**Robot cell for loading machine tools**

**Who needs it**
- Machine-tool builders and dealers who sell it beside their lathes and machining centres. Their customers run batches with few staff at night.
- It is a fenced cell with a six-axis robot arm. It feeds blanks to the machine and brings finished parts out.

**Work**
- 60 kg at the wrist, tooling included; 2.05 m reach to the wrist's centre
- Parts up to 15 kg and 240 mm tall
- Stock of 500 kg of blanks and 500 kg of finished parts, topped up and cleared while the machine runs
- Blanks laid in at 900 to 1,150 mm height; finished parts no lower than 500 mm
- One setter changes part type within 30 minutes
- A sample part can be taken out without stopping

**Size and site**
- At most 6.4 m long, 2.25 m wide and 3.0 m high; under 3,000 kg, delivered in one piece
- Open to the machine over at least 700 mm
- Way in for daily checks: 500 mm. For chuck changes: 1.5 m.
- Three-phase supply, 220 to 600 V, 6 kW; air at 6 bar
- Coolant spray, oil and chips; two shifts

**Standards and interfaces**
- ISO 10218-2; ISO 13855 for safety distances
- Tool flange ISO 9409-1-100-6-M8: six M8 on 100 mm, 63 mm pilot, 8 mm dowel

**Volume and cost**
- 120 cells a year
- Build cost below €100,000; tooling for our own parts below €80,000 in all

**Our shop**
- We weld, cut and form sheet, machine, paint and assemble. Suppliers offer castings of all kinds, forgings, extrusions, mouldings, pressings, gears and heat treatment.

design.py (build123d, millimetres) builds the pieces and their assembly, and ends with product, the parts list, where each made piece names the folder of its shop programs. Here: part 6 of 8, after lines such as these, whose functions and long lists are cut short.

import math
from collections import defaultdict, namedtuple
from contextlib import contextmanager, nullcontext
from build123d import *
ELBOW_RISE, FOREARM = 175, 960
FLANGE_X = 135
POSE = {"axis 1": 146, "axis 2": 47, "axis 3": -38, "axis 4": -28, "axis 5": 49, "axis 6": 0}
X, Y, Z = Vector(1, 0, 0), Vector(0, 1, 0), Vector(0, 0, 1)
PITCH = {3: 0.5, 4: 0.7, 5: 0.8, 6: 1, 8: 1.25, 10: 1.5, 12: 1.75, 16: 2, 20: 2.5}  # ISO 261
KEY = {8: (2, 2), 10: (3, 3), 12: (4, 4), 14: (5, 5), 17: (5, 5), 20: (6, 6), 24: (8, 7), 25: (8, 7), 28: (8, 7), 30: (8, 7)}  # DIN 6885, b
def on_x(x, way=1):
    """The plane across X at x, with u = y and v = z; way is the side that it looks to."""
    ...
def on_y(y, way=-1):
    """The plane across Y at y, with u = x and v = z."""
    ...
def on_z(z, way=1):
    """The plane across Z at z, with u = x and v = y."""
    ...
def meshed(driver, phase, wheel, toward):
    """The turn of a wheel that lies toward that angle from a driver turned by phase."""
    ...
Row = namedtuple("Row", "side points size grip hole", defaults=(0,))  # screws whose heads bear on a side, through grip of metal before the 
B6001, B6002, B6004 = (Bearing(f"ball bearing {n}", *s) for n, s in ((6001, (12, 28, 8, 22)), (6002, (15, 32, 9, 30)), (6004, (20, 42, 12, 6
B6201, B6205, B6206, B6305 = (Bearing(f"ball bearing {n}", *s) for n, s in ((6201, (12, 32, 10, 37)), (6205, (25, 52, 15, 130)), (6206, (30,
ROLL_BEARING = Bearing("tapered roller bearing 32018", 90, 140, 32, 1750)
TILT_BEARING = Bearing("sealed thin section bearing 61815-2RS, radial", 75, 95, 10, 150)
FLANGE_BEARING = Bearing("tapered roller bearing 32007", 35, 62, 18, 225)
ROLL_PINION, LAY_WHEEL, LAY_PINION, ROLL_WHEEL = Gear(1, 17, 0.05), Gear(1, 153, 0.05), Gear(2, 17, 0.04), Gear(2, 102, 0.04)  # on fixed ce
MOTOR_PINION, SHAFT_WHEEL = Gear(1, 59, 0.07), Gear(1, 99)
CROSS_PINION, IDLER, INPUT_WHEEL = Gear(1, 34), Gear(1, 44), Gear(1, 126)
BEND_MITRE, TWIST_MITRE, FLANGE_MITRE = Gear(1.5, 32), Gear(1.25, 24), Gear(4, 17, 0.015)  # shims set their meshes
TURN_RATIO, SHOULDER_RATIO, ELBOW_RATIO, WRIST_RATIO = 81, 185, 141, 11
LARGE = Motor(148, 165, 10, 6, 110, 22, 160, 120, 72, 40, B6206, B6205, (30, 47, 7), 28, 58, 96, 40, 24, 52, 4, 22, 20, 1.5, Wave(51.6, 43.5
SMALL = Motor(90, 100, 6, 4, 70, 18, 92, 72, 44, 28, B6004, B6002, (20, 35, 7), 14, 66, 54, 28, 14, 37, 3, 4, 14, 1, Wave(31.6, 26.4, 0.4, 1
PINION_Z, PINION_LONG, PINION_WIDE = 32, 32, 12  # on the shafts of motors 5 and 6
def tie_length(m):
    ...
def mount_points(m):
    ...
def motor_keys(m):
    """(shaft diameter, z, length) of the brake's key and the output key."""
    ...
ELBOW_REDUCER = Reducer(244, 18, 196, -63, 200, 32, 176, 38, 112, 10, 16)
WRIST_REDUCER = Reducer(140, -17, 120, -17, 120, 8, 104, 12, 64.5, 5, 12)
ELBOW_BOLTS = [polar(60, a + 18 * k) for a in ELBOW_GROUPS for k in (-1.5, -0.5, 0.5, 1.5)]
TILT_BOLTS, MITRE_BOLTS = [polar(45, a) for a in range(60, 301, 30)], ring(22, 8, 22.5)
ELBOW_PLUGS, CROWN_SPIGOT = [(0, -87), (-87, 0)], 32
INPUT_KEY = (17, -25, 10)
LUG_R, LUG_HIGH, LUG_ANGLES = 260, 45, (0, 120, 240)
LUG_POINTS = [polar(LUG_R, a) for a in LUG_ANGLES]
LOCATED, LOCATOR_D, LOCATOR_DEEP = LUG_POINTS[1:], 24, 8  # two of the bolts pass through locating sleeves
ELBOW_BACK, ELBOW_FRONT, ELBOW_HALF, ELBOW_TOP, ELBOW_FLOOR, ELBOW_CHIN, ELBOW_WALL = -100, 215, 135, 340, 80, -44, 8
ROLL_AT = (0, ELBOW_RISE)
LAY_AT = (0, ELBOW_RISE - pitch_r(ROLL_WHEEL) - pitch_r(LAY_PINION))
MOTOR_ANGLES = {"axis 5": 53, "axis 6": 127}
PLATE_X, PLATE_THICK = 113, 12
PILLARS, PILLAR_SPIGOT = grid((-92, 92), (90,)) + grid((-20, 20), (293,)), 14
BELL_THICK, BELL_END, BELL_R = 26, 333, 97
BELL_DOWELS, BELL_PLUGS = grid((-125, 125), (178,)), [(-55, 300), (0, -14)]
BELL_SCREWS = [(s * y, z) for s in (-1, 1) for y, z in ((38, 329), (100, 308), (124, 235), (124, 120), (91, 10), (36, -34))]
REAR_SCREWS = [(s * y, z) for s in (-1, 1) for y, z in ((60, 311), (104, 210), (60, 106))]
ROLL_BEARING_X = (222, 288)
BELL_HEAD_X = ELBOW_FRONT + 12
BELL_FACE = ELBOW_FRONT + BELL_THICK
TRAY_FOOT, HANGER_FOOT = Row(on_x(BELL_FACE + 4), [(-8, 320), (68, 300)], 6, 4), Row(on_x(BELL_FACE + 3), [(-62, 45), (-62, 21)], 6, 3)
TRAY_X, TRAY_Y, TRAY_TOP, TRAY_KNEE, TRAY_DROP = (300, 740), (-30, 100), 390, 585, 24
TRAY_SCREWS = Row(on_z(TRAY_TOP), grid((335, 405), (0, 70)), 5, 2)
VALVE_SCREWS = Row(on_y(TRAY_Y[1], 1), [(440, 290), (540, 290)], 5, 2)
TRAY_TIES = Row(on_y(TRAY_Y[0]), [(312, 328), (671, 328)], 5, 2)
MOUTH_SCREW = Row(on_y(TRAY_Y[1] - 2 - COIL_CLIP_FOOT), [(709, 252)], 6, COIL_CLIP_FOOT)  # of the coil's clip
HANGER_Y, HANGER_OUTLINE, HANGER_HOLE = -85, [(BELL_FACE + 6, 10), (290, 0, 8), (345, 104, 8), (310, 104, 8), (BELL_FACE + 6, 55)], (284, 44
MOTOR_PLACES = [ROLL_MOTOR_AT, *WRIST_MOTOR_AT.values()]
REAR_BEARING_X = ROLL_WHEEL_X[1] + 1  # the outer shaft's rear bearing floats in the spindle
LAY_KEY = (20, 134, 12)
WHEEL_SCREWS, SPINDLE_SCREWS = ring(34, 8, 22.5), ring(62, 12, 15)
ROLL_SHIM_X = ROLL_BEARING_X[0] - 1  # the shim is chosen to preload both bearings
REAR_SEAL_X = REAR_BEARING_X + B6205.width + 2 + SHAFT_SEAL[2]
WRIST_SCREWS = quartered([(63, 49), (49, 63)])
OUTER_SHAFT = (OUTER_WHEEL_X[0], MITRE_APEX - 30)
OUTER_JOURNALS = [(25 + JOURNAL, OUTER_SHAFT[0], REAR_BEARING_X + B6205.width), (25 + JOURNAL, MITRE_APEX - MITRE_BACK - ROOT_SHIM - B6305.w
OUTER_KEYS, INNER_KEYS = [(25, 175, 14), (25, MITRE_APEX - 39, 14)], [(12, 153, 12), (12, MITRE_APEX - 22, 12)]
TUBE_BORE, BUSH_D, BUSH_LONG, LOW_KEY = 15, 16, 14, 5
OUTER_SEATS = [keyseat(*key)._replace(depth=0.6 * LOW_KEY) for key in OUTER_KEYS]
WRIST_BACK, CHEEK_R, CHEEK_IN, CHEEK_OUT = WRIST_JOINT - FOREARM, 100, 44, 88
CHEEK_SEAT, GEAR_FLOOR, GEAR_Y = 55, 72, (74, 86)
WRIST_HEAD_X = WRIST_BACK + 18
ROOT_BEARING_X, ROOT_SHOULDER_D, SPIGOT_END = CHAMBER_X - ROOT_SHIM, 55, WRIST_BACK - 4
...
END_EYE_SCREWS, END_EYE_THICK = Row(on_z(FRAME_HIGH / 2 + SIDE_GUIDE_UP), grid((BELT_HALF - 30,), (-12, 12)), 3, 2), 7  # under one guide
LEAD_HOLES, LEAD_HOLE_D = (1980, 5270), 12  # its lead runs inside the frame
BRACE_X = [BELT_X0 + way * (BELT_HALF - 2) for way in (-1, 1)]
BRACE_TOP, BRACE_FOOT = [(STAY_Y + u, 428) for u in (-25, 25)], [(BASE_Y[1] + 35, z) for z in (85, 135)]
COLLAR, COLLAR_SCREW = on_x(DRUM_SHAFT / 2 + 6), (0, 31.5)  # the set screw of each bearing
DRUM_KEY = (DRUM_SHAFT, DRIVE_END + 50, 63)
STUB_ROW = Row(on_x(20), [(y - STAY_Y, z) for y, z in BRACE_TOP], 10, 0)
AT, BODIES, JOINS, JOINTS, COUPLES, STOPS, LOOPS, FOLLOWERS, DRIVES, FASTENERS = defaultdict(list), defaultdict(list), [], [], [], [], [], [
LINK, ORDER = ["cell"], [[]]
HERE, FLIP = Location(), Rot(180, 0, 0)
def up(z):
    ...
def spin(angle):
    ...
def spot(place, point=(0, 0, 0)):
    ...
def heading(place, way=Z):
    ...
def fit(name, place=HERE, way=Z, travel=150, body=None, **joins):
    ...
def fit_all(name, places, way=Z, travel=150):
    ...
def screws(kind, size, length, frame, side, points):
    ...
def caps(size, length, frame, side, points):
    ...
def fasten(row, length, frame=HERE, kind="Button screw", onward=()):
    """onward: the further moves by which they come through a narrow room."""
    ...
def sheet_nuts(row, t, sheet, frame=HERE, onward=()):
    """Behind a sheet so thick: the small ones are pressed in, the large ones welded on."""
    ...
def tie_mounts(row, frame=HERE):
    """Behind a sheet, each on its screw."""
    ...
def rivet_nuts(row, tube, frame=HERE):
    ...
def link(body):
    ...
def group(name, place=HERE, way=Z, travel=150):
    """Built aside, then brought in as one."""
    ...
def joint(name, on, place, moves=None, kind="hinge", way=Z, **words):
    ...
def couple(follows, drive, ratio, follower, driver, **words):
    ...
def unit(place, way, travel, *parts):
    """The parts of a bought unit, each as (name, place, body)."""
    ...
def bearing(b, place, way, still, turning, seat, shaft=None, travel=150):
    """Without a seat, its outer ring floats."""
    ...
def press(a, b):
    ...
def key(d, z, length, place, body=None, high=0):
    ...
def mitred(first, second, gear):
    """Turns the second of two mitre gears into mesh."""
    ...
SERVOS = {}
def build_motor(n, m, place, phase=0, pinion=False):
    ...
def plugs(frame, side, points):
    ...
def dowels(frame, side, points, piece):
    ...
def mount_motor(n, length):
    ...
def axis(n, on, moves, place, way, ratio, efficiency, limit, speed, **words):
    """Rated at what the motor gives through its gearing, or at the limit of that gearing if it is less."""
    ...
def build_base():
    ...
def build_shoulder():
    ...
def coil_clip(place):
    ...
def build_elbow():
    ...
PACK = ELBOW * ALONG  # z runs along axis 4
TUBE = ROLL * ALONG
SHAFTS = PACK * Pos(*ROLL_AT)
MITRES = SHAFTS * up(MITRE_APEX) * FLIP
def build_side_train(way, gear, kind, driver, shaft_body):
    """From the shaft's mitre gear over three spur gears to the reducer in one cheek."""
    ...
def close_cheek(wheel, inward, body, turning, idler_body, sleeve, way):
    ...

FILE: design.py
def build_tilt_housing():
    nose, flange = TILT * ALONG, TOOL * ALONG
    housing = fit("Tilt housing", TILT * LEFT)
    fit("Set screw", TILT * LEFT * TILT_GREASE.place(lift=-0.5), travel=12, glue=housing)
    with group("nose cap", nose):
        cap = fit("Nose cap", nose)
        _, race = bearing(FLANGE_BEARING, flange * up(FLANGE_BEARING_X[1]), Z, "tilt housing", "tool", cap)
        fit("Flange seal", nose * up(NOSE_END) * FLIP, -Z, press=cap)
        with link("tool"):
            shaft = fit("Flange shaft", flange)
            press(race, shaft)
            fit("Flange spacer", flange * up(FLANGE_BEARING_X[1] - RIB_WIDE), -Z)
            bearing(FLANGE_BEARING, flange * up(FLANGE_BEARING_X[0]), -Z, "tilt housing", "tool", cap, shaft)
            fit("Mitre shim", flange * up(FLANGE_BEARING_X[0] - MITRE_SHIM), -Z)
            key(*FLANGE_KEY, flange)
            mitre = fit("Flange mitre", flange, -Z, press=shaft)
            fit("Mitre washer", flange * up(MITRE_FACE - 2.5), -Z)
            screws("Hex bolt", 10, 30, flange, on_z(MITRE_FACE - 2.5, -1), [(0, 0)])
    caps(6, 25, nose, on_z(NOSE_END - 6.5), [p for p in NOSE_SCREWS if p not in STAY_SCREWS])
    fit("Torque arm", nose, travel=40)
    caps(6, 50, nose, on_z(STAY_SEAT), STAY_SCREWS)
    _, journal = bearing(TILT_BEARING, TILT * LEFT * up(TILT_SEAT_Z), Z, "tilt housing", "crown", housing)
    with link("tool"):
        with group("turning disc", flange):
            plate = fit("Turning disc", flange)
            fit("Tool dowel", flange * Pos(*TOOL_DOWEL, FLANGE_X - 8), press=plate)
        for p in DISC_DOWELS:
            fit("Disc dowel", flange * Pos(*p, 111), travel=30, press=[shaft, plate])
        caps(6, 25, flange, on_z(127), DISC_SCREWS)
    return mitre, journal


def build_wrist():
    housing = fit("Wrist housing", WRIST)
    bend = build_side_train(-1, BEND_MITRE, "Bend", "Bend mitre-1", "outer shaft")
    twist = build_side_train(1, TWIST_MITRE, "Twist", "Twist mitre-1", "inner shaft")
    with group("wrist shafts", SHAFTS, -Z):
        with link("outer shaft"):
            tube = fit("Outer shaft", SHAFTS)
            fit("Needle bush", SHAFTS * up(OUTER_SHAFT[0]), -Z, press=tube)
            fit("Needle bush", SHAFTS * up(OUTER_SHAFT[1] - BUSH_LONG), press=tube)
            root = SHAFTS * up(FOREARM + SPIGOT_END)
            with link("forearm"), group("root retainer", root):
                fit("Wrist shaft seal", root * up(SEAL_SEAT[1]), press=fit("Root retainer", root))
            bearing(B6305, SHAFTS * up(OUTER_JOURNALS[1][1]), Z, "forearm", "outer shaft", housing, tube)
            fit("Root shim", SHAFTS * up(FOREARM + ROOT_BEARING_X))
            key(*OUTER_KEYS[1], SHAFTS, high=LOW_KEY)
            fit("Bend mitre", MITRES, -Z, glue=tube)
        with link("inner shaft"), group("inner shaft", SHAFTS, travel=720):
            rod = fit("Inner shaft", SHAFTS)
            key(*INNER_KEYS[1], SHAFTS)
            fit("Twist mitre", MITRES, -Z, glue=rod)
            fit("Thrust washer", SHAFTS * up(OUTER_SHAFT[1]), -Z, 700)
    with link("tilt housing"), group("tilt housing", WRIST, X, 250):
        mitre, journal = build_tilt_housing()
    tilted = TILT * on_y(-CHEEK_SEAT, 1).place()
    _, output, sleeve = unit(bend[1], -Z, 80, ("Wrist reducer case", bend[1], "forearm"), ("Wrist reducer output", tilted, "tilt housing"), ("Wrist reducer input", bend[0] * up(CHEEK_SEAT) * FLIP, bend[2]))
    with link("tilt housing"):
        caps(6, 30, tilted, on_z(WRIST_REDUCER.face - 18, -1), TILT_BOLTS)
    close_cheek(*bend, sleeve, -1)
    couple(bend[2], "axis 5", WRIST_RATIO, sleeve, output, unit=True)
    crown_place = mitred(TOOL * ALONG, TILT * LEFT, FLANGE_MITRE)
    behind = crown_place * up(CHEEK_SEAT) * FLIP
    with link("crown"), group("twist reducer", crown_place, travel=100):
        _, output, sleeve = unit(twist[1], Z, 80, ("Wrist reducer case", twist[1], "forearm"), ("Crown reducer output", behind, "crown"), ("Wrist reducer input", twist[0] * up(CHEEK_SEAT) * FLIP, twist[2]))
        crown = fit("Crown mitre", crown_place, -Z)
        caps(6, 25, behind, on_z(WRIST_REDUCER.face - 18, -1), MITRE_BOLTS)
    JOINS.append([journal, output, "glue"])
    close_cheek(*twist, sleeve, 1)
    joint("crown", "tilt housing", crown_place)
    couple("crown", "axis 6", -1, crown, mitre)
    couple(twist[2], "crown", WRIST_RATIO, sleeve, output, unit=True)


def build_upper_arm():
    lay_phase = meshed(ROLL_WHEEL, POSE["axis 4"], LAY_PINION, -90)
    lay, still = PACK * Pos(*LAY_AT) * spin(lay_phase), PACK * Pos(*ROLL_AT)
    bell = fit("Bell", ELBOW)
    races = [bearing(ROLL_BEARING, still * up(x), way, "elbow", "forearm", bell)[1] for x, way in zip(ROLL_BEARING_X, (-Z, Z))]
    plugs(ELBOW, on_x(BELL_FACE - 1), BELL_PLUGS)
    _, front = bearing(B6004, lay * up(ELBOW_FRONT), -Z, "elbow", "lay shaft", bell)
    fit("Roll seal", still * up(BELL_END) * FLIP, -Z, press=bell)
    with link("forearm"):
        with group("forearm", TUBE):
            fit("Forearm", TUBE)
            spindle = fit("Spindle", TUBE, -Z)
            caps(8, 25, TUBE, on_z(345, -1), SPINDLE_SCREWS)
        for race in races:
            press(race, spindle)
        with group("wrist", TUBE, travel=620):
            build_wrist()
        for way in (-1, 1):
            fasten(Row(on_x(WRIST_HEAD_X), [p for p in WRIST_SCREWS if p[1] * way > 0], 8, WRIST_HEAD_X - WRIST_BACK), 35, WRIST, "Cap screw", [Z * way * 300])
        fit("Wrist shaft seal", TUBE * up(REAR_SEAL_X) * FLIP, press=spindle)
        bearing(B6205, TUBE * up(REAR_BEARING_X), -Z, "forearm", "outer shaft", None, "Outer shaft-1")
        fit("Roll shim", TUBE * up(ROLL_SHIM_X), -Z)
        wheel = fit("Roll wheel", TUBE, -Z)
        caps(8, 25, TUBE, on_z(195, -1), WHEEL_SCREWS)
    with link("outer shaft"):
        key(*OUTER_KEYS[0], SHAFTS, high=LOW_KEY)
        wheels = {"axis 5": fit("Outer wheel", SHAFTS, -Z, press="Outer shaft-1")}
    with link("inner shaft"):
        fit("Thrust washer", SHAFTS * up(OUTER_SHAFT[0] - 1), -Z)
        key(*INNER_KEYS[0], SHAFTS)
        wheels["axis 6"] = fit("Inner wheel", SHAFTS, -Z, glue="Inner shaft-1")
    with link("lay shaft"), group("lay shaft", lay, -Z):
        shaft = fit("Lay shaft", lay)
        key(*LAY_KEY, lay)
        lay_wheel = fit("Lay wheel", lay, -Z, press=shaft)
        rear, _ = bearing(B6002, lay * up(PLATE_X + 3), -Z, "elbow", "lay shaft", None, shaft)
    JOINS.append([front, shaft, "glue"])
    fit_all("Pillar", [PACK * Pos(*p) for p in PILLARS], -Z)
    drivers = {}
    with group("drive pack", PACK, -Z):
        plate = fit("Motor plate", ELBOW, glue=rear)
        fit("Plate gasket", ELBOW, -X, glue=plate)
        for n, at in enumerate(MOTOR_PLACES, 4):
            name, place = f"axis {n}", PACK * Pos(*at, PLATE_X)
            phase = meshed(LAY_WHEEL, lay_phase, ROLL_PINION, 90) if n == 4 else meshed(SHAFT_WHEEL, 0, MOTOR_PINION, MOTOR_ANGLES[name])
            with group(f"motor {n}", place, -Z, 100):
                build_motor(n, SMALL, place, phase, n == 4)
                if n > 4:
                    seat, way = (up(PINION_Z + PINION_LONG) * FLIP, -Z) if n == 5 else (up(PINION_Z), Z)
                    drivers[name] = fit("Motor pinion", place * spin(phase) * seat, way, body=f"motor {n}", glue=SERVOS[n].shaft)
            mount_motor(n, 30)
    caps(8, 120, PACK, on_z(PLATE_X, -1), PILLARS)
    for n, body in ((5, "outer shaft"), (6, "inner shaft")):
        joint(body, "forearm", SHAFTS)
        couple(f"motor {n}", body, -SHAFT_WHEEL.teeth / MOTOR_PINION.teeth, drivers[f"axis {n}"], wheels[f"axis {n}"])
    wrist_ratio = SHAFT_WHEEL.teeth / MOTOR_PINION.teeth * INPUT_WHEEL.teeth / CROSS_PINION.teeth * WRIST_RATIO
    axis(4, "elbow", "forearm", ROLL, X, ROLL_WHEEL.teeth / LAY_PINION.teeth * LAY_WHEEL.teeth / ROLL_PINION.teeth, 0.94, 200, 250)
    axis(5, "forearm", "tilt housing", TILT, Y, wrist_ratio, 0.75, 200, 250, **{"with": "axis 4"})
    axis(6, "tilt housing", "tool", TOOL, X, wrist_ratio, 0.72, 105, 360, **{"with": "axis 5"})  # motor 6 also turns with axis 4
    joint("lay shaft", "elbow", lay)
    couple("lay shaft", "axis 4", -ROLL_WHEEL.teeth / LAY_PINION.teeth, shaft, wheel)
    couple("motor 4", "lay shaft", -LAY_WHEEL.teeth / ROLL_PINION.teeth, SERVOS[4].shaft, lay_wheel)


JAW_TRAVEL = STROKE * math.tan(math.radians(WEDGE_ANGLE))
AIR_BAR = 6
PISTON_FORCE = round(0.9 * AIR_BAR / 10 * math.pi * (PISTON_D**2 - ROD_D**2) / 4)  # on the weaker side, the rod's, which opens the jaws, less the seals' friction


def build_gripper(n, place):
    grip = f"gripper {n}"
    with group(grip, place):
        body = fit("Gripper body", place)
        with link(grip), group(f"piston {n}", place, -Z):
            piston = fit("Piston", place)
            fit("Piston seal", place * up(PISTON_SEAL_Z), "opened")
            fit("Rod seal", place * up(ROD_SEAL_Z), "opened")
        fit("Face seal", place * up(FACE_SEAL[2] - CORD / 2), -Z)
        for k, angle in enumerate(JAW_ANGLES, 1):
            jaw, pin = f"jaw {n}.{k}", place * pin_side(angle, PIN_R, ROD_TOP, 1).place(lift=-PIN_SUNK)
            fit("Base jaw", place * spin(angle), body=jaw)
            fit("Wedge pin", pin, travel=70, body=grip, press=piston)
            joint(jaw, "tool", place * spin(angle) * Pos(JAW_R[1], 0, JAW_Z), kind="slide", way=-X, range=[0, JAW_TRAVEL])
            LOOPS.append({"between": [jaw, grip], "type": "slot", "at": spot(pin, (0, 0, PIN_LONG - 5)), "axis": heading(pin, X), "along": heading(pin)})
        fit("Gripper face", place)
        fit("Gripper cap", place)
        fasten(CAP_SCREWS, 12, place)
        fit_all("Air fitting", [place * PORT_SIDE.place(*p) for p in PORT_POINTS], Z, 20)
    caps(10, 80, place, on_z(BODY_HIGH + FACE_THICK - 5), GRIPPER_BOLTS)
    for k, angle in enumerate(JAW_ANGLES, 1):
        seat = place * spin(angle) * up(JAW_TOP)
        with link(f"jaw {n}.{k}"):
            with group(f"finger {n}.{k}", seat, travel=60):
                finger = fit("Finger", seat)
                fit("Finger tip", seat * Pos(TIP_R, 0, FINGER_HIGH), press=finger)
            caps(8, 35, seat, on_z(FINGER_HIGH - 12), FINGER_SCREWS)
    joint(grip, "tool", place, kind="slide", range=[0, STROKE])
    DRIVES.append({"joint": grip, "by": [body, piston], "rated": PISTON_FORCE, "peak": PISTON_FORCE, "speed": 50})
    STOPS.extend([{"joint": grip, "at": 0, "between": [piston, "Tool bracket-1"]}, {"joint": grip, "at": STROKE, "between": [piston, body]}])


def build_union(flange):
    fit("Tool adapter", flange)
    fit_all("Air fitting", [flange * on_z(BRACKET_X).place(*p) for p in OUTLETS], Z, 20)
    for z in HUB_SEAL_Z[::-1]:
        fit("Union seal", flange * up(z), "opened")
    with link("tilt housing"), group("union ring", UNION, -Z, 60):
        fit("Union ring", UNION)
        fit_all("Air fitting", [UNION * INLET_SIDE.place(*p) for p in INLETS], Z, 20)


def build_arm():
    build_base()
    build_shoulder()
    build_elbow()
    with link("elbow"):
        with group("upper arm", ELBOW, X, 360):
            build_upper_arm()
        caps(8, 25, ELBOW, on_x(BELL_HEAD_X), BELL_SCREWS)
        fit("Elbow lid", ELBOW, -X)
        screws("Button screw", 5, 12, ELBOW, on_x(ELBOW_BACK - 4, -1), REAR_SCREWS)
        fit("Hanger", ELBOW, -Y, 80)
        fasten(HANGER_FOOT, 16, ELBOW)
        socket = ELBOW * on_y(HANGER_Y).place(*HANGER_HOLE)
        fit("Bundle socket", socket, travel=40)
        fit("Socket nut", socket * up(-8), [-Z * 15, -Y * 200])
        with group("tray arm", ELBOW):
            sheet_nuts(TRAY_SCREWS, 4, fit("Tray arm", ELBOW), ELBOW, [X * 120])
        fasten(TRAY_FOOT, 16, ELBOW)
        with group("tray", ELBOW, travel=200):
            sheet_nuts(MOUTH_SCREW, 2, fit("Cable tray", ELBOW), ELBOW)
            coil_clip(MOUTH_CLIP)
            tie_mounts(TRAY_TIES, ELBOW)
            fit("Valve block", ELBOW * on_y(TRAY_Y[1] - 2).place(490, 290), -Y, 100)
            fasten(VALVE_SCREWS, 12, ELBOW)
        fasten(TRAY_SCREWS, 12, ELBOW)
    with link("forearm"):
        coil_clip(WRIST_CLIP)
    with link("tool"):
        flange = TOOL * ALONG
        with group("tool bracket", flange):
            bracket = fit("Tool bracket", BRACKET)
            dowels(BRACKET, on_x(BRACKET_X, -1), NECK_DOWELS, bracket)
            for place in GRIPPERS:
                dowels(place, on_z(0), GRIPPER_DOWELS, bracket)
            with group("rotary union", flange, -Z):
                build_union(flange)
            caps(8, 35, flange, on_z(FLANGE_X + NECK_SUNK, -1), NECK_BOLTS)
        caps(8, 35, flange, on_z(BRACKET_X - ADAPTER_SUNK), ADAPTER_BOLTS)
        for n, place in enumerate(GRIPPERS, 1):
            build_gripper(n, place)


# ---------------------------------------------------------------- assembling the cell
def across(y_sum):
    """Turns a piece of the operator's side over to the machine's."""
    return Pos(WIDTH, y_sum, 0) * spin(180)


def build_frame():
    """One weldment, MIG welded and painted as a whole."""
    webs, beams = [], []
    for k, place in enumerate((HERE, across(sum(BASE_Y)))):
        with group(f"base beam {k + 1}"):
            beams.append(fit("Base beam", place))
            webs.append(fit("Beam web", place, X, weld=beams[k]))
            for p in SLEEVE_POINTS:
                fit("Lifting sleeve", place * on_x(INSET).place(*p), -Z, weld=[beams[k], webs[k]])
            for y in (1500, 3300) if k == 0 else (1200, 3000):
                fit("Base pad", place * Pos(INSET, y, 0), -Z, 20, weld=beams[k])
    cross = [fit("Cross beam", Pos(0, y, 0), travel=250, weld=webs) for y in CROSS_BEAMS]
    for row in (BOX_BOLTS, CABINET_BOLTS, LEG_BOLTS):
        for y, beam in zip(CROSS_BEAMS, cross):
            if points := [p for p in row.points if p[1] == y + 50]:
                rivet_nuts(row._replace(points=points), beam)
    fit("Earth stud", FRAME_STUD, weld=cross[2])
    for x, beam in zip((INSET, WIDTH - INSET - BEAM_WIDE, (WIDTH - BEAM_WIDE) / 2), (*beams, cross[0])):
        fit("Anchor foot", Pos(x, BASE_Y[0], 0), -Y, weld=beam)
    for x in BRACE_X:
        fit("Brace lug", Pos(x - 10 * (x > BELT_X0), 0, 0), Y, weld=cross[-1])
    cheeks = [fit("Pedestal cheek", Pos(x, 0, 0), weld=cross[:2]) for x in CHEEKS_X]
    fit("Pedestal skirt", HERE, -Y, weld=cheeks)
    plate = fit("Seat plate", SEAT, weld=cheeks)
    for p in LOCATED:
        fit("Locating sleeve", FOOT * Pos(*p), press=plate)
    near = [fit(name, place, weld=beams[0]) for name, place in (("Hinge post", HERE), ("Middle post", HERE), ("Post", Pos(0, POSTS[2], 0)))]
    shift = WIDTH - 2 * INSET - POST_SIZE[0]
    far = [fit(name, Pos(shift, y, 0), weld=beams[1]) for name, y in (("Front post", 0), ("Post", POSTS[1]), ("Post", POSTS[2]))]
    bent = fit("Bent bearer", weld=near)
    side = fit("Side bearer", weld=[*far, bent])
    rear = fit("Rear bearer", weld=[bent, side])
    for row, tube in (*((row, near[0]) for row in HINGE_POST_ROWS), (MIDDLE_POST_ROW, near[1]), (ARCH_BOLTS, bent), (SWITCH_SCREWS, bent), (COLUMN_BOLTS, side)):
        rivet_nuts(row, tube)
    for k, kind in ((1, "sill"), (0, "rail")):
        for name, panels, way, holders in (("Machine", MACHINE_WALL, X, ([side, *far], far)), ("Operator", OPERATOR_WALL, -X, ([bent, *near], near)), ("Rear", REAR_WALL, Y, ([rear], [near[2], far[2]]))):
            with group(f"{name} {kind}", HERE, way, 250):
                sheet = fit(f"{name} {kind}", weld=holders[k])
                for row in wall_rows(panels, k) + [placed(MAGNET_SCREWS, SERVICE_LOCK)] * (f"{name} {kind}" == "Machine sill"):
                    sheet_nuts(row, RAIL_T, sheet, onward=[-way * 200])
    fit("Front rail", HERE, -Y, 250, weld=bent)
    fit("Rail corner", Pos(CORNER_R, CORNER_R, WALL_Z[1]) * spin(180), weld=[bent, "Operator rail-1", "Front rail-1"])


SIDE_GUIDES = [Pos(BELT_X0, SIDE_GUIDE_MID, OUT_BELT.z) * spin(turn) for turn in (180, 0)]


def drive_side(c):
    """The conveyor's place, turned over if its gear motor hangs at +x."""
    return Pos(BELT_X0, c.y, c.z) * Rot(0, 180 * (c.drive > 0), 0)


def build_conveyor_frames():
    frames = {}
    for c in (OUT_BELT, IN_BELT):
        place = Pos(BELT_X0, c.y, c.z)
        with group(f"{c.name} frame"):
            bed = fit(f"{c.name} bed", place)
            for y in range(400, c.span - 200, RIB_PITCH):
                fit("Bed rib", place * Pos(0, y, 0), -Z, weld=bed)
            frames[c] = [fit(f"{c.name} frame", place * Rot(0, turn, 0), X, weld=bed) for turn in (180, 0)]
            for turn, frame in zip((180, 0), frames[c]):
                fit("Tension lug", place * Pos(0, c.span, 0) * Rot(0, turn, 0), Y, 250, weld=frame)
            for frame, row in zip(frames[c][::-c.drive], (TORQUE_BOLT, EYE_SCREW)):
                sheet_nuts(row, FRAME_T, frame, drive_side(c), [row.side.out * -60, Z * 200 * c.drive])
            for guide, frame in zip(SIDE_GUIDES, frames[c]) if c is OUT_BELT else ():
                sheet_nuts(SIDE_GUIDE_SCREWS, FRAME_T, frame, guide, [-X * 60, -Z * 200])
            for row, frame in zip((*GUARD_SCREWS, STATION_SCREWS), 2 * frames[c]) if c is IN_BELT else ():
                sheet_nuts(row, FRAME_T, frame, HERE, [row.side.out * -60, -Z * 200])
        for side, x in enumerate(LEG_X):
            if c is OUT_BELT:
                for y in LEG_Y:
                    foot = fit("Lower leg", Pos(x, y + 50, 0), -Z, weld=frames[c][side])
                    fit("Leg foot", Pos(x, y + 50, 0), -Z, weld=foot)
                stub = Pos(x, STAY_Y, 0) * spin(180 * (side == 0))
                rivet_nuts(STUB_ROW, fit("Stub leg", stub, -Z, weld=frames[c][side]), stub)
                frames[side] = [fit("Upper leg", Pos(x, y, 0), weld=frames[c][side]) for y in (LEG_Y[0] + 50, LEG_Y[1] + 50, STAY_Y)]
            else:
                JOINS.extend([post, frames[c][side], "weld"] for post in frames[side])
        if c is OUT_BELT:
            baffle = fit("Lower baffle", weld=frames[c])
    for side, way in enumerate((-1, 1)):
        JOINS.append([baffle, frames[IN_BELT][side], "weld"])
        fit("Side screen", Pos(LEG_X[side] + 21 * way - 1, 0, 0), X * way, weld=[baffle, *frames[side][:2]])

def build_conveyor(c):
    place, drums = Pos(BELT_X0, c.y, c.z), []
    far, jacks = place * Pos(0, c.span, 0), [(s * (WEB - JACK_IN), 0) for s in (-1, 1)]
    for k, p in enumerate(jacks, 1):
        with group(f"{c.name} jack {k}", HERE, Y, 250):
            screws("Hex bolt", 10, 110, far, on_y(-HOUSING_HALF - 6.4, 1), [p])
            fit("Jack nut", far * on_y(JACK_Y, 1).place(*p), -Z, 60)
        fit("Jack nut", far * on_y(JACK_Y - JACK_LUG).place(*p), [Z * 60, X * math.copysign(80, -p[0]), -Y * 200])
    for end, (y, way, shaft_name) in enumerate(((0, -Y, "Drive shaft"), (c.span, Y, "Idler shaft"))):
        body, at = f"{c.name.lower()} {('drum', 'idler')[end]}", place * on_x(0).place(y, 0)
        with link(body), group(body, HERE, way, 200):
            shaft = fit(shaft_name, drive_side(c) * on_x(0).place(y, 0))
            discs = [fit("Drum disc", at * up(s * (DRUM_HALF - 14)), Z * s, 200, weld=shaft) for s in (-1, 1)]
            drums.append(fit("Drum lagging", at, Z, 900, glue=fit("Drum tube", at, Z, 900, weld=discs)))
            for s in (-1, 1):
                seat = place * on_x(s * WEB, -s).place(y, 0)
                unit(seat, -Z, 200, ("Bearing housing", seat, "cell"), ("Bearing insert", seat, body))
                fit("Set screw", seat * COLLAR.place(*COLLAR_SCREW), travel=80)
                for v in BEARING_BOLTS:
                    fit("Bearing nut", seat * Pos(0, v, HOUSING_FLANGE), Y * math.copysign(1, v), 80, "cell")
        joint(body, "cell", at)
    belt = fit(f"{c.name} belt", place, "wound")  # drawn in open, and spliced in place
    couple(f"{c.name.lower()} idler", f"{c.name.lower()} drum", None, drums[1], drums[0], belt=belt)
    with group(f"{c.name} end guard", HERE, Y):
        guard = fit("End guard", far)
        for turn in (0, 180):
            fit("Nip bar", far * Rot(0, turn, 0), -Y, weld=guard)
            fit("End cap", far * Rot(0, turn, 0), X, weld=guard)
    for s in (-1, 1):
        screws("Hex bolt", 12, 35, place, on_x(s * BELT_HALF, s), [(0, z) for z in BEARING_BOLTS])
        screws("Hex bolt", 12, 35, far, on_x(s * (BELT_HALF + 3), s), [(0, z) for z in BEARING_BOLTS])
    fit("Photocell", drive_side(c) * on_x(BELT_HALF).place(*EYE_SCREW.points[0]) * spin(180 * (c.drive > 0)), Y, 40)
    fasten(EYE_SCREW, 16, drive_side(c))


def mount_gearmotor(c, way_out):
    drum, place = f"{c.name.lower()} drum", drive_side(c)
    seat = place * Location(Plane((-BELT_HALF, 0, 0), Z, -X))
    key(*DRUM_KEY, place * on_x(0).place(), drum)
    motor, hollow_shaft = unit(seat, [Z * 120, way_out], 0, ("Gearmotor", seat, "cell"), ("Gearmotor shaft", place * on_x(-BELT_HALF, -1).place(), drum))
    fasten(TORQUE_BOLT, 45, place, "Cap screw")
    DRIVES.append({"joint": drum, "by": [motor, hollow_shaft], "rated": 140, "peak": 250, "speed": 140})


def mount_return_roller():
    place = on_x(BELT_X0).place(*ROLLER_AT)
    unit(HERE, -Y, 1400, ("Roller axle", place, "cell"), ("Return roller", place, "return roller"))
    for row in AXLE_SCREWS:
        fasten(row, 25)
    joint("return roller", "cell", place)


def mount_lower_curtain():
    fit("Lead grommet", on_x(BELT_X0 - BELT_HALF + 2, -1).place(*SCREEN_LEAD), Z, 20)
    for way in (-1, 1):
        seat = OUT_MOUTH * Pos(way * CURTAIN_X, 0, 0)
        fit("Light curtain", seat * Pos(0, -CURTAIN / 2, 0) * spin(180 * (way > 0)), [X * 60, -Y * way * 300, -X * 300])
        fasten(CURTAIN_SCREWS, 10, seat)


def mount_belt_guard(k):
    place = Pos(0, GUARD_SHIFTS[k], 0)
    with group(f"belt guard {k + 1}", HERE, [Z * 150, Y * 1000]):
        fit("Guard baffle", Pos(BELT_X0, BAFFLE_Y[k], 0), (-Y, Y)[k], weld=fit("Belt guard", place))
        for way in (-1, 1) * k:
            seat = IN_MOUTH * Pos(way * CURTAIN_X, 0, 0)
            fit("Light curtain", seat * Pos(0, -CURTAIN / 2, 0) * spin(180 * (way > 0)), Y * way, 420)
            fasten(CURTAIN_SCREWS, 10, seat)
    for row in GUARD_SCREWS:
        fasten(row._replace(points=row.points[2:]), 16, place)


def mount_device(name, place, t):
    fit(name, place, travel=60)
    fit("Panel nut", place * up(-t - 5), -Z, 45)


def build_cabinet():
    floor = fit("Cabinet floor")
    bearers, uprights = [Pos(x, 0, 0) for x in BEARERS_X], [Pos(0, y, 0) for y in RACK_Y]
    for place in bearers:
        rivet_nuts(TRANSFORMER_BOLTS, fit("Transformer bearer", place, weld=floor), place)
    body = fit("Cabinet body", weld=floor)
    for place in uprights:
        rivet_nuts(MOUNTING_SCREWS, fit("Cabinet upright", place, [Z * 50, -X * 550], weld=[body, floor]), place)
    with group("cabinet roof"):
        sheet_nuts(LINER_SCREWS, 2, fit("Cabinet roof", weld=body))
    with group("cabinet front", HERE, -X):
        sheet_nuts(CABINET_SCREWS, 2, fit("Cabinet front", weld=body))
    sheet_nuts(FILTER_SCREWS, 2, body, FILTERS[1], [-X * 60, -Z * 300, -X * 300])
    fit("Sealing foil", HERE, [Y * 150, -X * 300], glue=body)
    for name, entry in ENTRIES.items():
        fit(name, entry.place)
    fit("Earth stud", EARTH_STUD, [Z * 100, -X * 450], weld=body)
    facing = lambda y, z, x=MOUNTING_X: Location(Plane((x, y, z), -Y, -X))
    fit("Transformer", facing(TRANSFORMER.y, TRANSFORMER.z, (sum(BEARERS_X) + TRANSFORMER.deep) / 2), [Y * 180, Z * 550])
    for place in bearers:
        fasten(TRANSFORMER_BOLTS, 25, place, "Cap screw", [Z * 200, -X * 550])
    with group("mounting plate", HERE, -X, 550):
        plate = fit("Mounting plate")
        for row in (UNIT_SCREWS, DIN_SCREWS):
            sheet_nuts(row, MOUNTING_THICK, plate)
        fit("Earth stud", PLATE_STUD, weld=plate)
        rails = dict(zip(DIN_RAILS, fit_all("DIN rail", [facing(*p) for p in DIN_RAILS])))
        fasten(DIN_SCREWS, 10)
    for place in uprights:
        fasten(MOUNTING_SCREWS, 25, place, onward=[-X * 550])
    for name, *p in UNIT_PLACES:
        fit(name, facing(*p), travel=550, snap=[rail for at, rail in rails.items() if math.dist(at, p) < DIN_LONG / 2])
    fasten(UNIT_SCREWS, 16, onward=[-X * 550])
    fit("Fan", Pos(*FAN_AT, CABINET_TOP - 2) * FLIP, [Z * 60, -X * 400])
    fit("Filter", FILTERS[0])
    fasten(FILTER_SCREWS, 12, FILTERS[0], onward=[Z * 50])
    fit("Liner")
    fasten(LINER_SCREWS, 12)


def build_partition():
    sheet = fit("Partition")
    with group("bulge", HERE, X):
        sheet_nuts(BULGE_SCREWS, 2, bulge := fit("Bulge", weld=sheet))
    for y, way in ((BULGE_Y[0], -Y), (BULGE_Y[1] + 2, Y)):
        fit("Bulge end", Pos(0, y, 0), way, weld=[bulge, sheet])
    housing = fit("Drawer housing", HERE, X, 200, weld=sheet)
    sheet_nuts(MAGNET_SCREWS, 2, housing, DRAWER_LOCK)
    for place in STRUTS:
        fit("Drawer strut", place, X, weld=housing)
    fit("Bulge cover", HERE, X)
    fasten(BULGE_SCREWS, 10)
    tie_mounts(PARTITION_TIES)
    with link("drawer"), group("drawer", HERE, X, 650):
        sheet_nuts(PLATE_SCREWS, 1.5, fit("Drawer tray"), DRAWER_LOCK, [Y * 200])
        fit("Magnet plate", DRAWER_LOCK, -Z)
        fasten(PLATE_SCREWS, 10, DRAWER_LOCK)
        for place in (Pos(0, HOUSING_Y[0] + 2, SLIDE_Z), Pos(0, HOUSING_Y[1] - 2, SLIDE_Z) * FLIP):
            outer, inner = unit(place, -Y, 40, ("Slide outer", place, "cell"), ("Slide inner", place, "drawer"))
        for row in DRAWER_SCREWS:
            fasten(row, 6)
    for row in HOUSING_SCREWS:
        fasten(row, 6)
    fit("Magnet lock", DRAWER_LOCK, -Z)
    fasten(MAGNET_SCREWS, 10, DRAWER_LOCK)
    joint("drawer", "cell", Pos(0, sum(DRAWER_Y) / 2, SLIDE_Z), kind="slide", way=-X, range=[0, DRAWER_TRAVEL], holds_by="hand")
    STOPS.extend([{"joint": "drawer", "at": 0, "between": ["Drawer front-1", "Operator panel-1"]}, {"joint": "drawer", "at": DRAWER_TRAVEL, "between": [inner, outer]}])


def build_hood():
    with group("hood shell"):
        ridge = fit("Hood ridge", HOOD)
        for place in WINGS:
            wing = fit("Hood wing", place, Y, weld=ridge)
            fit("Hood nose", place, Y, weld=wing)
        arch = fit("Arch", HERE, -X, weld=ridge)
        for y in (ARCH_Y[0], ARCH_Y[1] - 4):
            fit("Arch cheek", Pos(0, y, 0), -Y if y == ARCH_Y[0] else Y, weld=arch)
    for row in RIDGE_TIES:
        tie_mounts(row, HOOD)
    with group("column", HERE, -Z):
        sheet_nuts(COLUMN_SCREWS, 4, fit("Column"), HOOD, [-X * 100])
    fasten(COLUMN_SCREWS, 16, HOOD)
    for place in WINGS:
        tie_mounts(WING_TIES, place)
        fit_all("Lamp", [place * on_x(0).place(*p) for p in LAMP_POINTS], -Y, 100)
        for row in LAMP_SCREWS:
            fasten(row, 12, place)
    fit("Camera", HOOD * on_z(-HOOD_T, -1).place(CAMERA_X))
    fasten(CAMERA_SCREWS, 12, HOOD)
    fit("Beacon", HOOD * Pos(BEACON_X, 0, 0))
    fasten(BEACON_SCREWS, 12, HOOD)


def build_panel_door(name, place):
    body, pivot, ends = name.lower().replace("panel", "door"), place * Pos(*PIVOT_AT), [panel_rows(name, k) for k in (0, 1)]
    stops = [fasten(row, 35, place, "Cap screw", [-Y * 200]) for _, row in ends]
    unlocked, guarded = {}, name == "Service panel"
    if guarded:
        fit("Magnet lock", SERVICE_LOCK)
        fasten(MAGNET_SCREWS, 10, SERVICE_LOCK, onward=[Z * 200])
    with link(body), group(body, place, -Y, 200):
        sheet = fit(name, place)
        for z, turn in ((WALL_Z[1] - DOOR_GAP[1] - PANEL_T - PIVOT_THICK, 180), (WALL_Z[0] + DOOR_GAP[0] + PANEL_T, 0)):
            plate = fit("Pivot plate", pivot * up(z), Y, weld=sheet)
            fit("Pivot bush", pivot * up(WALL_Z[turn > 0]) * Rot(turn, 0, 0), -Z, 30, "cell")
        if guarded:
            fit("Lock pad", SERVICE_LOCK, -Z, weld=sheet)
            fit("Magnet plate", SERVICE_LOCK, -Z)
            fasten(PLATE_SCREWS, 12, SERVICE_LOCK)
        for k, (u, z) in enumerate(LOCKS[name], 1):
            lock, seat = f"{body} lock {k}", place * on_y(0).place(u, z) * spin(180 * (u < PANEL_WIDE[name] / 2))
            pair = unit(seat, Z, 60, ("Lock", seat, body), ("Lock insert", seat, lock))
            fit("Panel nut", seat * up(-PANEL_T - 5), -Z, 45)
            with link(lock):
                fit("Lock cam", seat, -Z, 30)
                screws("Button screw", 5, 10, seat, on_z(CAM_Z - CAM_THICK, -1), [(0, 0)])
            joint(lock, body, seat, range=[0, 90], holds_by=pair)
            unlocked[lock] = 90
    for row, _ in ends:
        fasten(row, 25, place, "Cap screw", [Y * 45, -X * 60, -Y * 200])
    joint(body, "cell", pivot, way=-Z, range=[0, PANEL_SWING], holds_by="hand", after=unlocked)
    STOPS.extend([{"joint": body, "at": 0, "between": [sheet, stops[1][1]]}, {"joint": body, "at": PANEL_SWING, "between": [plate, stops[1][0]]}])


def build_wall(panels, onward):
    fixed = [(name, place) for name, place in panels if name not in LOCKS]
    for name, place in panels:
        if name in LOCKS:
            build_panel_door(name, place)
    for name, place in fixed:
        with group(name.lower(), place, -Y, 150) if name in ("Operator panel", "Rear panel", "Rear lintel") else nullcontext():
            sheet = fit(name, place, -Y, 100)
            if name == "Rear panel":
                for device, p in (("Main switch", MAIN_SWITCH_AT), ("Cable gland", INLET_AT), ("Air valve", AIR_VALVE_AT), ("Cable gland", AIR_GLAND_AT)):
                    mount_device(device, place * on_y(0).place(*p), PANEL_T)
                fit("Earth stud", place * on_y(PANEL_T, 1).place(*PANEL_STUD), weld=sheet)
                fit("Switch box", place * on_y(PANEL_T, 1).place(*MAIN_SWITCH_AT))
                fasten(BOX_SCREWS, 12, place)
                sheet_nuts(MACHINE_SOCKET_SCREWS, PANEL_T, sheet, place, [Y * 100])
                fit("Machine socket", place * on_y(0).place(*MACHINE_SOCKET_AT) * spin(90))
                fasten(MACHINE_SOCKET_SCREWS, 12, place)
            if name == "Rear lintel":
                fit("Regulator", place * Location(Plane((REGULATOR_AT[0], PANEL_T, REGULATOR_AT[1]), -X, Y)))
                fasten(REGULATOR_SCREWS, 12, place)
            if name == "Operator panel":
                back = on_y(RECESS_DEEP)
                sheet_nuts(SCREEN_SCREWS, 2 + PANEL_T, sheet, place, [Y * 100])
                recess = fit("Pendant recess", place, Y, weld=sheet)
                cradle = fit("Pendant cradle", place, -Y, weld=recess)
                fit("Surround", place, -Y, glue=sheet)
                fit("Touch screen", place, -Y)
                fasten(SCREEN_SCREWS, 12, place)
                for device, p in zip(("Stop button", "Green button", "Blue button", "Key switch"), RECESS_BUTTONS):
                    mount_device(device, place * back.place(*p), PANEL_T)
                fit("Pendant", place * back.place(*PENDANT_AT), [Y * 40, Z * 200], rests=cradle)
    for k in (0, 1):
        fasten(wall_rows(fixed, k)[0], 10, onward=[Z * (100 * k - 40), *onward])


def build_leaf():
    with group("leaf shell"):
        leaf = fit("Leaf")
        fit("Keeper", HERE, Y, weld=leaf)
        for row in (HANDLE_SCREWS, SKIRT_SCREWS):
            sheet_nuts(row, 2, leaf, onward=[Y * 100])
        for z in GUIDE_Z:
            stiffener = fit("Leaf bar", up(z), Y, weld=leaf)
            stops = [fit("Leaf stop", Pos(x, 0, z), Y, weld=stiffener) for x in (GUIDE_X[0] - 10, GUIDE_X[1] + 10)]
        for k, z in enumerate(GUIDE_Z, 1):
            rivet_nuts(GUIDE_SCREWS, f"Leaf bar-{k}", up(z))
    fit("Guard actuator")
    fasten(ACTUATOR_SCREWS, 12)
    fit("Leaf pane", HERE, Y, glue=leaf)
    fit("Leaf frame", HERE, -Y, glue=leaf)
    for name, row in (("Leaf skirt", SKIRT_SCREWS), ("Leaf handle", HANDLE_SCREWS)):
        fit(name, HERE, X, 1000)
        fasten(row, 10)
    for z in GUIDE_Z:
        _, carriage = unit(HERE, Y, 60, ("Guide rail", up(z), "leaf"), ("Guide carriage", up(z), "door"))
        fasten(GUIDE_SCREWS._replace(points=GUIDE_SCREWS.points[2:]), 20, up(z), "Cap screw")
        fasten(GUIDE_SCREWS._replace(points=GUIDE_SCREWS.points[:2]), 20, up(z), "Cap screw")
        ORDER[-1][-1]["aside"] = {carriage: [200, 0, 0]}
    joint("leaf", "door", Pos(CARRIAGE_X[0], GUIDE_FACE, GUIDE_Z[0]), kind="slide", way=-X, range=[0, LEAF_TRAVEL], holds_by="hand", after={"guard bolt": BOLT_THROW})
    STOPS.extend({"joint": "leaf", "at": at, "between": [stop, carriage]} for at, stop in zip((0, LEAF_TRAVEL), stops))


def build_door():
    with group("door frame"):
        low = fit("Door shelf", up(SHELF_Z[0]))
        uprights = [fit("Door upright", Pos(*p), weld=low) for p in UPRIGHTS]
        high = fit("Door shelf", up(SHELF_Z[1]), weld=uprights)
        ribs = [fit("Door rib", up(z), -X - Y, weld=uprights[1:3]) for z in RIB_Z]
        beams = [fit("Door beam", up(z), X, 500, weld=shelf) for z, shelf in zip(GUIDE_Z, (low, high))]
        post = fit("Castor post", HERE, X, weld=beams)
        cheeks = [fit("Castor cheek", Pos(x, 0, 0), Y, weld=beams[0]) for x in (-CASTOR_HALF, CASTOR_HALF - 5)]
        JOINS.append([cheeks[1], post, "weld"])
        fit("Castor plate", HERE, -Z, weld=cheeks)
        skins = [fit(name, HERE, way, weld=[low, high]) for name, way in (("Corner skin", -X - Y), ("Skin strip", -Y), ("Post skin", X - Y))]
        lugs = [fit("Hinge lug", up(z + ARM_Z + 16.5), Y, weld=uprights[0]) for z in HINGE_Z]
    rivet_nuts(POST_SCREWS, post)
    fasten(POST_SCREWS, 16)
    fit("Corner pane", HERE, X + Y, glue=skins[0])
    for name, way, skin in zip(("Corner frame", "Frame strip", "Post frame"), (-X - Y, -Y, X - Y), skins):
        fit(name, HERE, way, glue=skin)
    with group("door buttons", HERE, [(Y - X) * 25, Y * 300]):
        sheet_nuts(FASCIA_SCREWS, 2, plate := fit("Button plate", glue=skins[2]))
        for z, turn in ((NOTCH_Z[1] + 1, 0), (NOTCH_Z[0] - 1, 180)):
            fit("Notch facet", BUTTON_FACE.place(0, z) * spin(turn) * Rot(90 - FACET_SLOPE, 0, 0), Y, 40, weld=plate)
        fit("Button fascia", HERE, X - Y)
        fasten(FASCIA_SCREWS, 12)
        for name, p in zip(("Stop button", "Black button", "Green button", "Key switch", "Blue button"), DOOR_BUTTONS):
            mount_device(name, FASCIA_SCREWS.side.place(*p), 2 + PANEL_T)
    with group("door sill", HERE, -Z):
        skirt = fit("Door skirt")
        sills = [fit(name, weld=skirt) for name in ("Side door sill", "Front door sill")]
        fit("Rail corner", Pos(CORNER_R, CORNER_R, WALL_Z[0]) * spin(-90) * FLIP, -Z, weld=[skirt, *sills])
        JOINS.extend([sill, skins[0], "glue"] for sill in sills)
    castor = Pos(*CASTOR_AT, CASTOR_HIGH) * spin(CASTOR_TURN)
    wheel = castor * on_y(0).place(0, CASTOR_D / 2 - CASTOR_HIGH)
    unit(HERE, -Z, 60, ("Castor fork", castor, "door"), ("Castor wheel", wheel, "castor"))
    fasten(CASTOR_BOLTS, 16, kind="Cap screw")
    joint("castor", "door", wheel)
    with link("leaf"), group("leaf", HERE, X, 260):
        build_leaf()
    for z in GUIDE_Z:
        fit_all("Carriage washer", [up(z) * CARRIAGE_SCREWS.side.place(*p, -1.2) for p in CARRIAGE_SCREWS.points], Z, 160)
        fasten(CARRIAGE_SCREWS, 10, up(z), onward=[Y * 100])
    return lugs

def build_cell():
    with group("frame"):
        build_frame()
    lock, bolt = unit(HERE, -Z, 150, ("Guard lock", HERE, "cell"), ("Guard bolt", Pos(*BOLT_AT, BOLT_Z), "guard bolt"))
    fasten(SWITCH_SCREWS, 20, kind="Cap screw")
    joint("guard bolt", "cell", Pos(*BOLT_AT, BOLT_Z), kind="slide", range=[0, BOLT_THROW], holds_by=[lock, bolt])
    STOPS.extend({"joint": "guard bolt", "at": at, "between": [bolt, lock]} for at in (0, BOLT_THROW))
    with group("conveyors", HERE, [Z * 165, -X * 85, Y * 2100]):
        with group("conveyor frames"):
            build_conveyor_frames()
        mount_return_roller()
        for c in (OUT_BELT, IN_BELT):
            build_conveyor(c)
        mount_lower_curtain()
    fasten(LEG_BOLTS, 30, kind="Hex bolt", onward=[Z * 151, Y * 3600])
    mount_belt_guard(0)
    with group("cabinet", travel=2100):
        build_cabinet()
    for x in (620, 280):
        fasten(CABINET_BOLTS._replace(points=[p for p in CABINET_BOLTS.points if p[0] == x]), 30, kind="Hex bolt", onward=[Z * 250, -X * 800])
    fit("Filter", FILTERS[1], travel=300)
    fasten(FILTER_SCREWS, 12, FILTERS[1], onward=[Z * 300])
    with group("cabinet cover", HERE, -X, 300):
        fit("Cover seal", HERE, X, glue=fit("Cabinet cover"))
    fasten(CABINET_SCREWS, 10, onward=[-X * 300])
    with group("partition", HERE, X, 250):
        build_partition()
    fasten(PARTITION_SCREWS, 16)
    for place in STRUTS:
        fasten(STRUT_SCREWS, 16, place, onward=[X * 650, Z * 2100])
    mount_gearmotor(OUT_BELT, Z * 300)
    mount_gearmotor(IN_BELT, X * 1800)
    for x, way in zip(BRACE_X, (-1, 1)):
        fit("Brace", Pos(x - 10 * (way < 0), 0, 0), X * way)
        for points in (BRACE_TOP, BRACE_FOOT):
            screws("Hex bolt", 10, 30, HERE, on_x(x + 10 * way, way), points)
    fit("Belt station", on_x(BELT_X0 - BELT_HALF, -1).place(STATION_Y, IN_BELT.z + STATION_UP))
    fasten(STATION_SCREWS, 12)
    fit_all("Lead grommet", [on_x(BELT_X0 - WEB, -1).place(y, OUT_BELT.z) for y in LEAD_HOLES], Z, 20)
    with group("guide with photocell", SIDE_GUIDES[0], X):
        fit("Side guide", SIDE_GUIDES[0])
        fit("End photocell", SIDE_GUIDES[0], -Z)
        fasten(END_EYE_SCREWS, 8, SIDE_GUIDES[0])
    fit("Side guide", SIDE_GUIDES[1], X)
    for place in SIDE_GUIDES:
        fasten(SIDE_GUIDE_SCREWS, 10, place)
    with group("cleaning box", HERE, [Z * 5, -Y * 1800]):
        trough = fit("Cleaning trough")
        for x, way in ((CLEANING_X[0] - 2, -X), (CLEANING_X[1], X)):
            fit("Cleaning side", Pos(x, 0, 0), way, weld=trough)
        fit("Blow valve", on_y(CLEANING[0][0]).place(500, 700))
        fasten(BLOW_SCREWS, 12, onward=[Z * 200])
        fit("Nozzle", BLOW_SCREWS.side.place(*NOZZLE_AT), [Z * 30, -Y * 300])
        fit("Panel nut", BLOW_SCREWS.side.place(*NOZZLE_AT, -7), -Z, 45)
    fasten(BOX_BOLTS, 30, kind="Hex bolt", onward=[Z * 600, X * 60, Z * 1700])
    with group("arm", HERE, [Vector(heading(SEAT)) * 10, -Y * 2500]):
        build_arm()
    for p in LUG_POINTS:
        fit("Foot washer", FOOT * Pos(*p, LUG_HIGH), Z, 80)
        screws("Hex bolt", 16, 80, FOOT, on_z(LUG_HIGH + 3), [p])
    with group("hood"):
        build_hood()
    for row, way in ((ARCH_BOLTS, X), (COLUMN_BOLTS, -X)):
        fasten(row, 30, kind="Hex bolt", onward=[way * 250, Y * 1200])
    for panels, onward in ((REAR_WALL, [-Y * 35, X * 2100]), (OPERATOR_WALL, [X * 35, -Y * 2700]), (MACHINE_WALL, [-X * 35, -Y * 2700])):
        build_wall(panels, onward)
    mount_belt_guard(1)
    with link("drawer"):
        fit("Drawer front", HERE, -X)
        fit("Drawer pull", on_x(-2, -1).place(sum(DRAWER_Y) / 2, 840))
        fasten(PULL_SCREWS, 12, onward=[X * 480, Z * 600])
    for k, z in enumerate(HINGE_Z, 1):
        with group(f"hinge {k}", HERE, X - Y, 40):
            bracket = fit("Hinge block", up(z), Y, weld=fit("Hinge arm", up(z)))
        for row in (HINGE_FRONT, HINGE_SIDE):
            fasten(row, 25, up(z))
        fit("Hinge washer", Pos(*HINGE_AT, z + ARM_Z + 15), travel=20)
    with link("door"), group("door", HERE, [-Y * 12, -X * 60, -Y * 1100]):
        lugs = build_door()
    ORDER[-1][-1]["aside"] = {bolt: [0, 0, BOLT_THROW]}
    for z in HINGE_Z:
        way_out = [Z * (900 - z if z < 900 else 110), X * 400, Z * 1600]
        fit("Hinge pin", Pos(*HINGE_AT, z + ARM_Z + 15), way_out)
        stop = fit("Hinge pin", Pos(*STOP_POINT, z + ARM_Z + 15), way_out)
    joint("door", "cell", Pos(*HINGE_AT), way=-Z, range=[0, DOOR_SWING], holds_by="hand", after={"guard bolt": BOLT_THROW})
    STOPS.extend({"joint": "door", "at": at, "between": [lugs[1], other]} for at, other in ((0, bracket), (DOOR_SWING, stop)))


# ---------------------------------------------------------------- materials and finishes
WHITE, LIGHT, DARK, BLACK = "#dcdcda paint", "#d2d3d1 paint", "#3e3f41 paint", "#1c1c1e paint"
MADE = {
    ("cast iron", WHITE): "Foot, Frame, Lower arm",
    ("aluminium A356", WHITE): "Elbow housing, Bell, Forearm, Wrist housing",
    ("aluminium 6061-T6", WHITE): "Large front shield, Small front shield, Large rear shield, Small rear shield, Large motor cap, Small motor cap, Motor adapter, Wrist cover, Tilt housing, Nose cap, Torque arm",
    ("aluminium 6063-T6", WHITE): "Large motor housing, Small motor housing",
    ("aluminium 5052-H32", WHITE): "Foot lid, Elbow lid",
    ("aluminium 5052-H32", BLACK): "Cable tray, Leaf handle",
    ("aluminium 6061-T6", "aluminium"): "Motor plate, Pillar, Root retainer",
    ("foam", "black rubber"): "Plate gasket",
    ("aluminium 7075-T6", "aluminium"): "Piston",
    ("brass C360", "brass"): "Pivot bush",
    ("bronze CuSn12", BLACK): "Union ring",
    ("aluminium 6061-T6", "#1c1c1e anodised aluminium"): "Tool adapter, Tool bracket",
    ("aluminium 7075-T6", "#55533f anodised aluminium"): "Gripper body, Gripper face",
    ("alloy steel 42CrMo4", "steel"): "Large motor shaft, Small motor shaft, Spindle, Outer shaft, Flange shaft, Turning disc, Idler pin, Cross spacer, Flange spacer, Locating sleeve",
    ("case-hardening steel 16MnCr5", "steel"): "Turn pinion, Inner shaft, Pinion shaft, Lay shaft, Lay wheel, Roll wheel, Motor pinion, Outer wheel, Inner wheel, Cross shaft, Idler, Input wheel",
    ("steel C45", "#a06c38 brass"): "Base jaw, Finger, Finger tip",
    ("steel C45", "zinc steel"): "Stop pin",
    ("stainless steel 304", "stainless steel"): "Cable guide, Bundle clamp, Gripper cap, Side guide",
    ("FR4", "green plastic"): "Measurement board",
    ("mild steel S235", WHITE): "Hanger, Harness guide",
    ("mild steel S235", BLACK): "Tray arm",
    ("mild steel S235", "steel"): "Drum tube, Drum disc, Drive shaft, Idler shaft",
    ("mild steel S235", DARK): "Base beam, Beam web, Lifting sleeve, Base pad, Cross beam, Anchor foot, Brace lug, Pedestal cheek, Seat plate, Pedestal skirt, Post, Hinge post, Middle post, Front post, Bent bearer, Side bearer, Rear bearer, "
                               "Column, Arch, Arch cheek, Hinge block, Hinge arm, Cabinet upright, Transformer bearer",
    ("steel DC01", "zinc steel"): "Mounting plate",
    ("steel DC01", DARK): "Machine sill, Operator sill, Rear sill, Machine rail, Operator rail, Rear rail, Front rail, Rail corner, Hood ridge, Hood wing, Hood nose, Cabinet floor, Cabinet body, Cabinet roof, Cabinet front, Cabinet cover, Cleaning trough, Cleaning side, "
                          "Rear panel, Rear lintel, Rear strip, Surround, Corner frame, Frame strip, Post frame, Button plate, Notch facet, Button fascia, Door skirt, Side door sill, Front door sill, Leaf frame, Leaf skirt",
    ("mild steel S235", LIGHT): "Out frame, In frame, Lower leg, Upper leg, Stub leg, Leg foot, Brace, Door shelf, Door upright, Door rib, Door beam, Castor post, Castor cheek, Castor plate, Hinge lug, Leaf bar, Leaf stop, "
                                "Keeper, Pivot plate, Lock pad, Bed rib, Tension lug, Nip bar, Drawer strut",
    ("steel DC01", LIGHT): "Post cover, Side panel, Service panel, End cover, Operator panel, Cabinet panel, Pendant recess, Pendant cradle, Partition, Liner, Bulge, Bulge end, Bulge cover, Drawer housing, Drawer tray, Drawer front, Out bed, In bed, End guard, End cap, Belt guard, Guard baffle, Lower baffle, Side screen, "
                           "Corner skin, Skin strip, Post skin, Leaf",
    ("PC", "clear"): "Corner pane, Leaf pane",
}


def sold(name, grams, finish="steel", material="steel", **words):
    return {"bought": name, "material": material, "finish": finish, "grams": grams, **words}


def tapped_in(side, points, size, depth, pitch=None):
    return [{"male": False, "d": size, "pitch": pitch or PITCH[size], "from": spot(side.place(*p)), "to": spot(side.place(*p, -depth))} for p in points]


def stud(size, length, pitch=None):
    return [{"male": True, "d": size, "pitch": pitch or PITCH[size], "from": [0, 0, 0], "to": [0, 0, -length]}]


def reducer(name, bought, grams, **threads):
    return {f"{name} reducer {part}": sold(f"cycloidal reducer {bought}", g, WHITE if part != "input" else "steel", **({"threads": threads[part]} if part in threads else {})) for part, g in zip(("case", "output", "input"), grams)}


def servo_parts(size, m, power, amps, holding, grams):
    motor, brake, resolver = f"frameless servo motor 400 V {power}, {m.torque} Nm at standstill, to 6000 rpm", f"permanent-magnet holding brake 24 V {holding} Nm", f"resolver 7 V, size {m.resolver}"
    socket = f"angled hybrid motor socket, keyed, swivelling, M{m.shank} x {m.pitch}, {amps} A steady, {2 * amps} A peak"
    return {f"{size} stator": sold(motor, grams[0], "copper"), f"{size} rotor": sold(motor, grams[1]), f"{size} brake": sold(brake, grams[2], "blackened steel"), f"{size} brake disc": sold(brake, grams[3]),
            f"{size} resolver stator": sold(resolver, grams[4], "copper"), f"{size} resolver rotor": sold(resolver, 25), f"{size} motor socket": sold(socket, 4 * m.shank, "zinc steel", "zinc", threads=stud(m.shank, 8, m.pitch)),
            f"{size} circlip": sold(f"circlip DIN 471 {m.hub} x {m.circlip.thick}", round(m.hub**2 / 320, 1), "blackened steel", "spring steel", flexible=True),
            f"{size} wave washer": sold("bearing preload wave washer {:g} x {:g} x {:g}, {:g} high at {} N".format(*m.washer), m.washer.grams, material="spring steel", flexible=True),
            f"{size} tie screw": sold(f"tie screw M{m.tie} x {tie_length(m)}, socket head, 8.8", round(m.tie**2 * tie_length(m) / 158), "zinc steel", threads=stud(m.tie, tie_length(m))),
            f"{size} motor seal": sold("shaft seal DIN 3760 A {} x {} x {}".format(*m.seal), 10, "black rubber", "rubber NBR")}


BEARINGS = (B6001, B6002, B6004, B6201, B6205, B6206, B6305, ROLL_BEARING, TILT_BEARING, FLANGE_BEARING)
KEYS = [(d, length, 0) for d, _, length in (*motor_keys(LARGE), *motor_keys(SMALL), LAY_KEY, CROSS_KEY, FLANGE_KEY, INNER_KEYS[0], DRUM_KEY, INPUT_KEY)] + [(d, length, LOW_KEY) for d, _, length in OUTER_KEYS]
DEVICES = {"Stop button": ("emergency stop button 22 mm, two channels 24 V", "#c81e1e plastic"), "Black button": ("push button 22 mm 24 V, black", "black plastic"), "Green button": ("lit push button 22 mm 24 V, green", "#20c060 plastic"),
           "Blue button": ("push button 22 mm 24 V, blue", "#1c3c80 plastic"), "Key switch": ("key selector switch 22 mm 24 V", "chrome"), "Main switch": ("main switch 3-pole 600 V 40 A, 22 mm mounting", "#c81e1e plastic"),
           "Cable gland": ("cable gland 22 mm", "black plastic"), "Air valve": ("lockable air shut-off and exhaust valve, 22 mm mounting", "black plastic"), "Nozzle": ("blow nozzle, 22 mm mounting", "black plastic")}
LOCK = "quarter-turn lock, 8 mm square, with a cam of 57"
GUARD_LOCK = "solenoid guard lock 24 V 8 W, two channels, 1300 N, with escape release, that reads a coded actuator"
GUIDE = "profile rail guide 20 x 652 with a long carriage"
GEARMOTOR = "hollow shaft worm gear motor, size 63, 400 V 0.55 kW, 23 rpm, 140 Nm"
ROLLER = f"conveyor roller {ROLLER_D} x {2 * ROLLER_HALF} on ball bearings, axle {AXLE_D} x {2 * AXLE_HALF} tapped M8"
WRIST_UNIT = reducer("Wrist", f"{WRIST_RATIO}:1, 210 Nm", (950, 1450, 130))
BOUGHT = {
    **servo_parts("Large", LARGE, "4 kW, 1.1 Nm/A", 30, 36, (6200, 2100, 1500, 250, 140)), **servo_parts("Small", SMALL, "1 kW, 1 Nm/A", 8, 9, (1300, 420, 330, 70, 70)),
    **reducer("Turn", f"hollow, {TURN_RATIO}:1, 1960 Nm, with centre gear and low-speed tube", (19000, 27600, 6000)), **reducer("Shoulder", f"{SHOULDER_RATIO}:1, 3720 Nm", (14000, 24000, 800)),
    **reducer("Elbow", f"{ELBOW_RATIO}:1, 1570 Nm, with motor flange", (8000, 11500, 450), case=[*tapped_in(on_z(ELBOW_REDUCER.back, -1), mount_points(LARGE), 10, 17), *tapped_in(on_z(ELBOW_REDUCER.back, -1), ELBOW_PLUGS, 10, 11, 1)],
              output=tapped_in(on_z(ELBOW_REDUCER.face), ELBOW_BOLTS, 10, 22)),
    **WRIST_UNIT, "Crown reducer output": WRIST_UNIT["Wrist reducer output"],
    **{f"Bearing {b.bore}x{b.outside} {part}": sold(b.name, round(b.grams * share)) for b in BEARINGS for part, share in (("outer", 0.65), ("inner", 0.35))},
    **{f"Key {KEY[d][0]}x{high or KEY[d][1]}x{length}": sold(f"parallel key DIN 6885 A {KEY[d][0]} x {high or KEY[d][1]} x {length}", round(KEY[d][0] * (high or KEY[d][1]) * (length - 0.2 * KEY[d][0]) / 128, 1)) for d, length, high in KEYS},
    **{name: sold(bought, 60, finish, "PA6", threads=stud(DEVICE_D, 20, 1.5)) for name, (bought, finish) in DEVICES.items()},
    **{name: sold(u.bought, u.grams, u.finish, "PA6" if "plastic" in u.finish else "steel") for name, u in UNITS.items()},
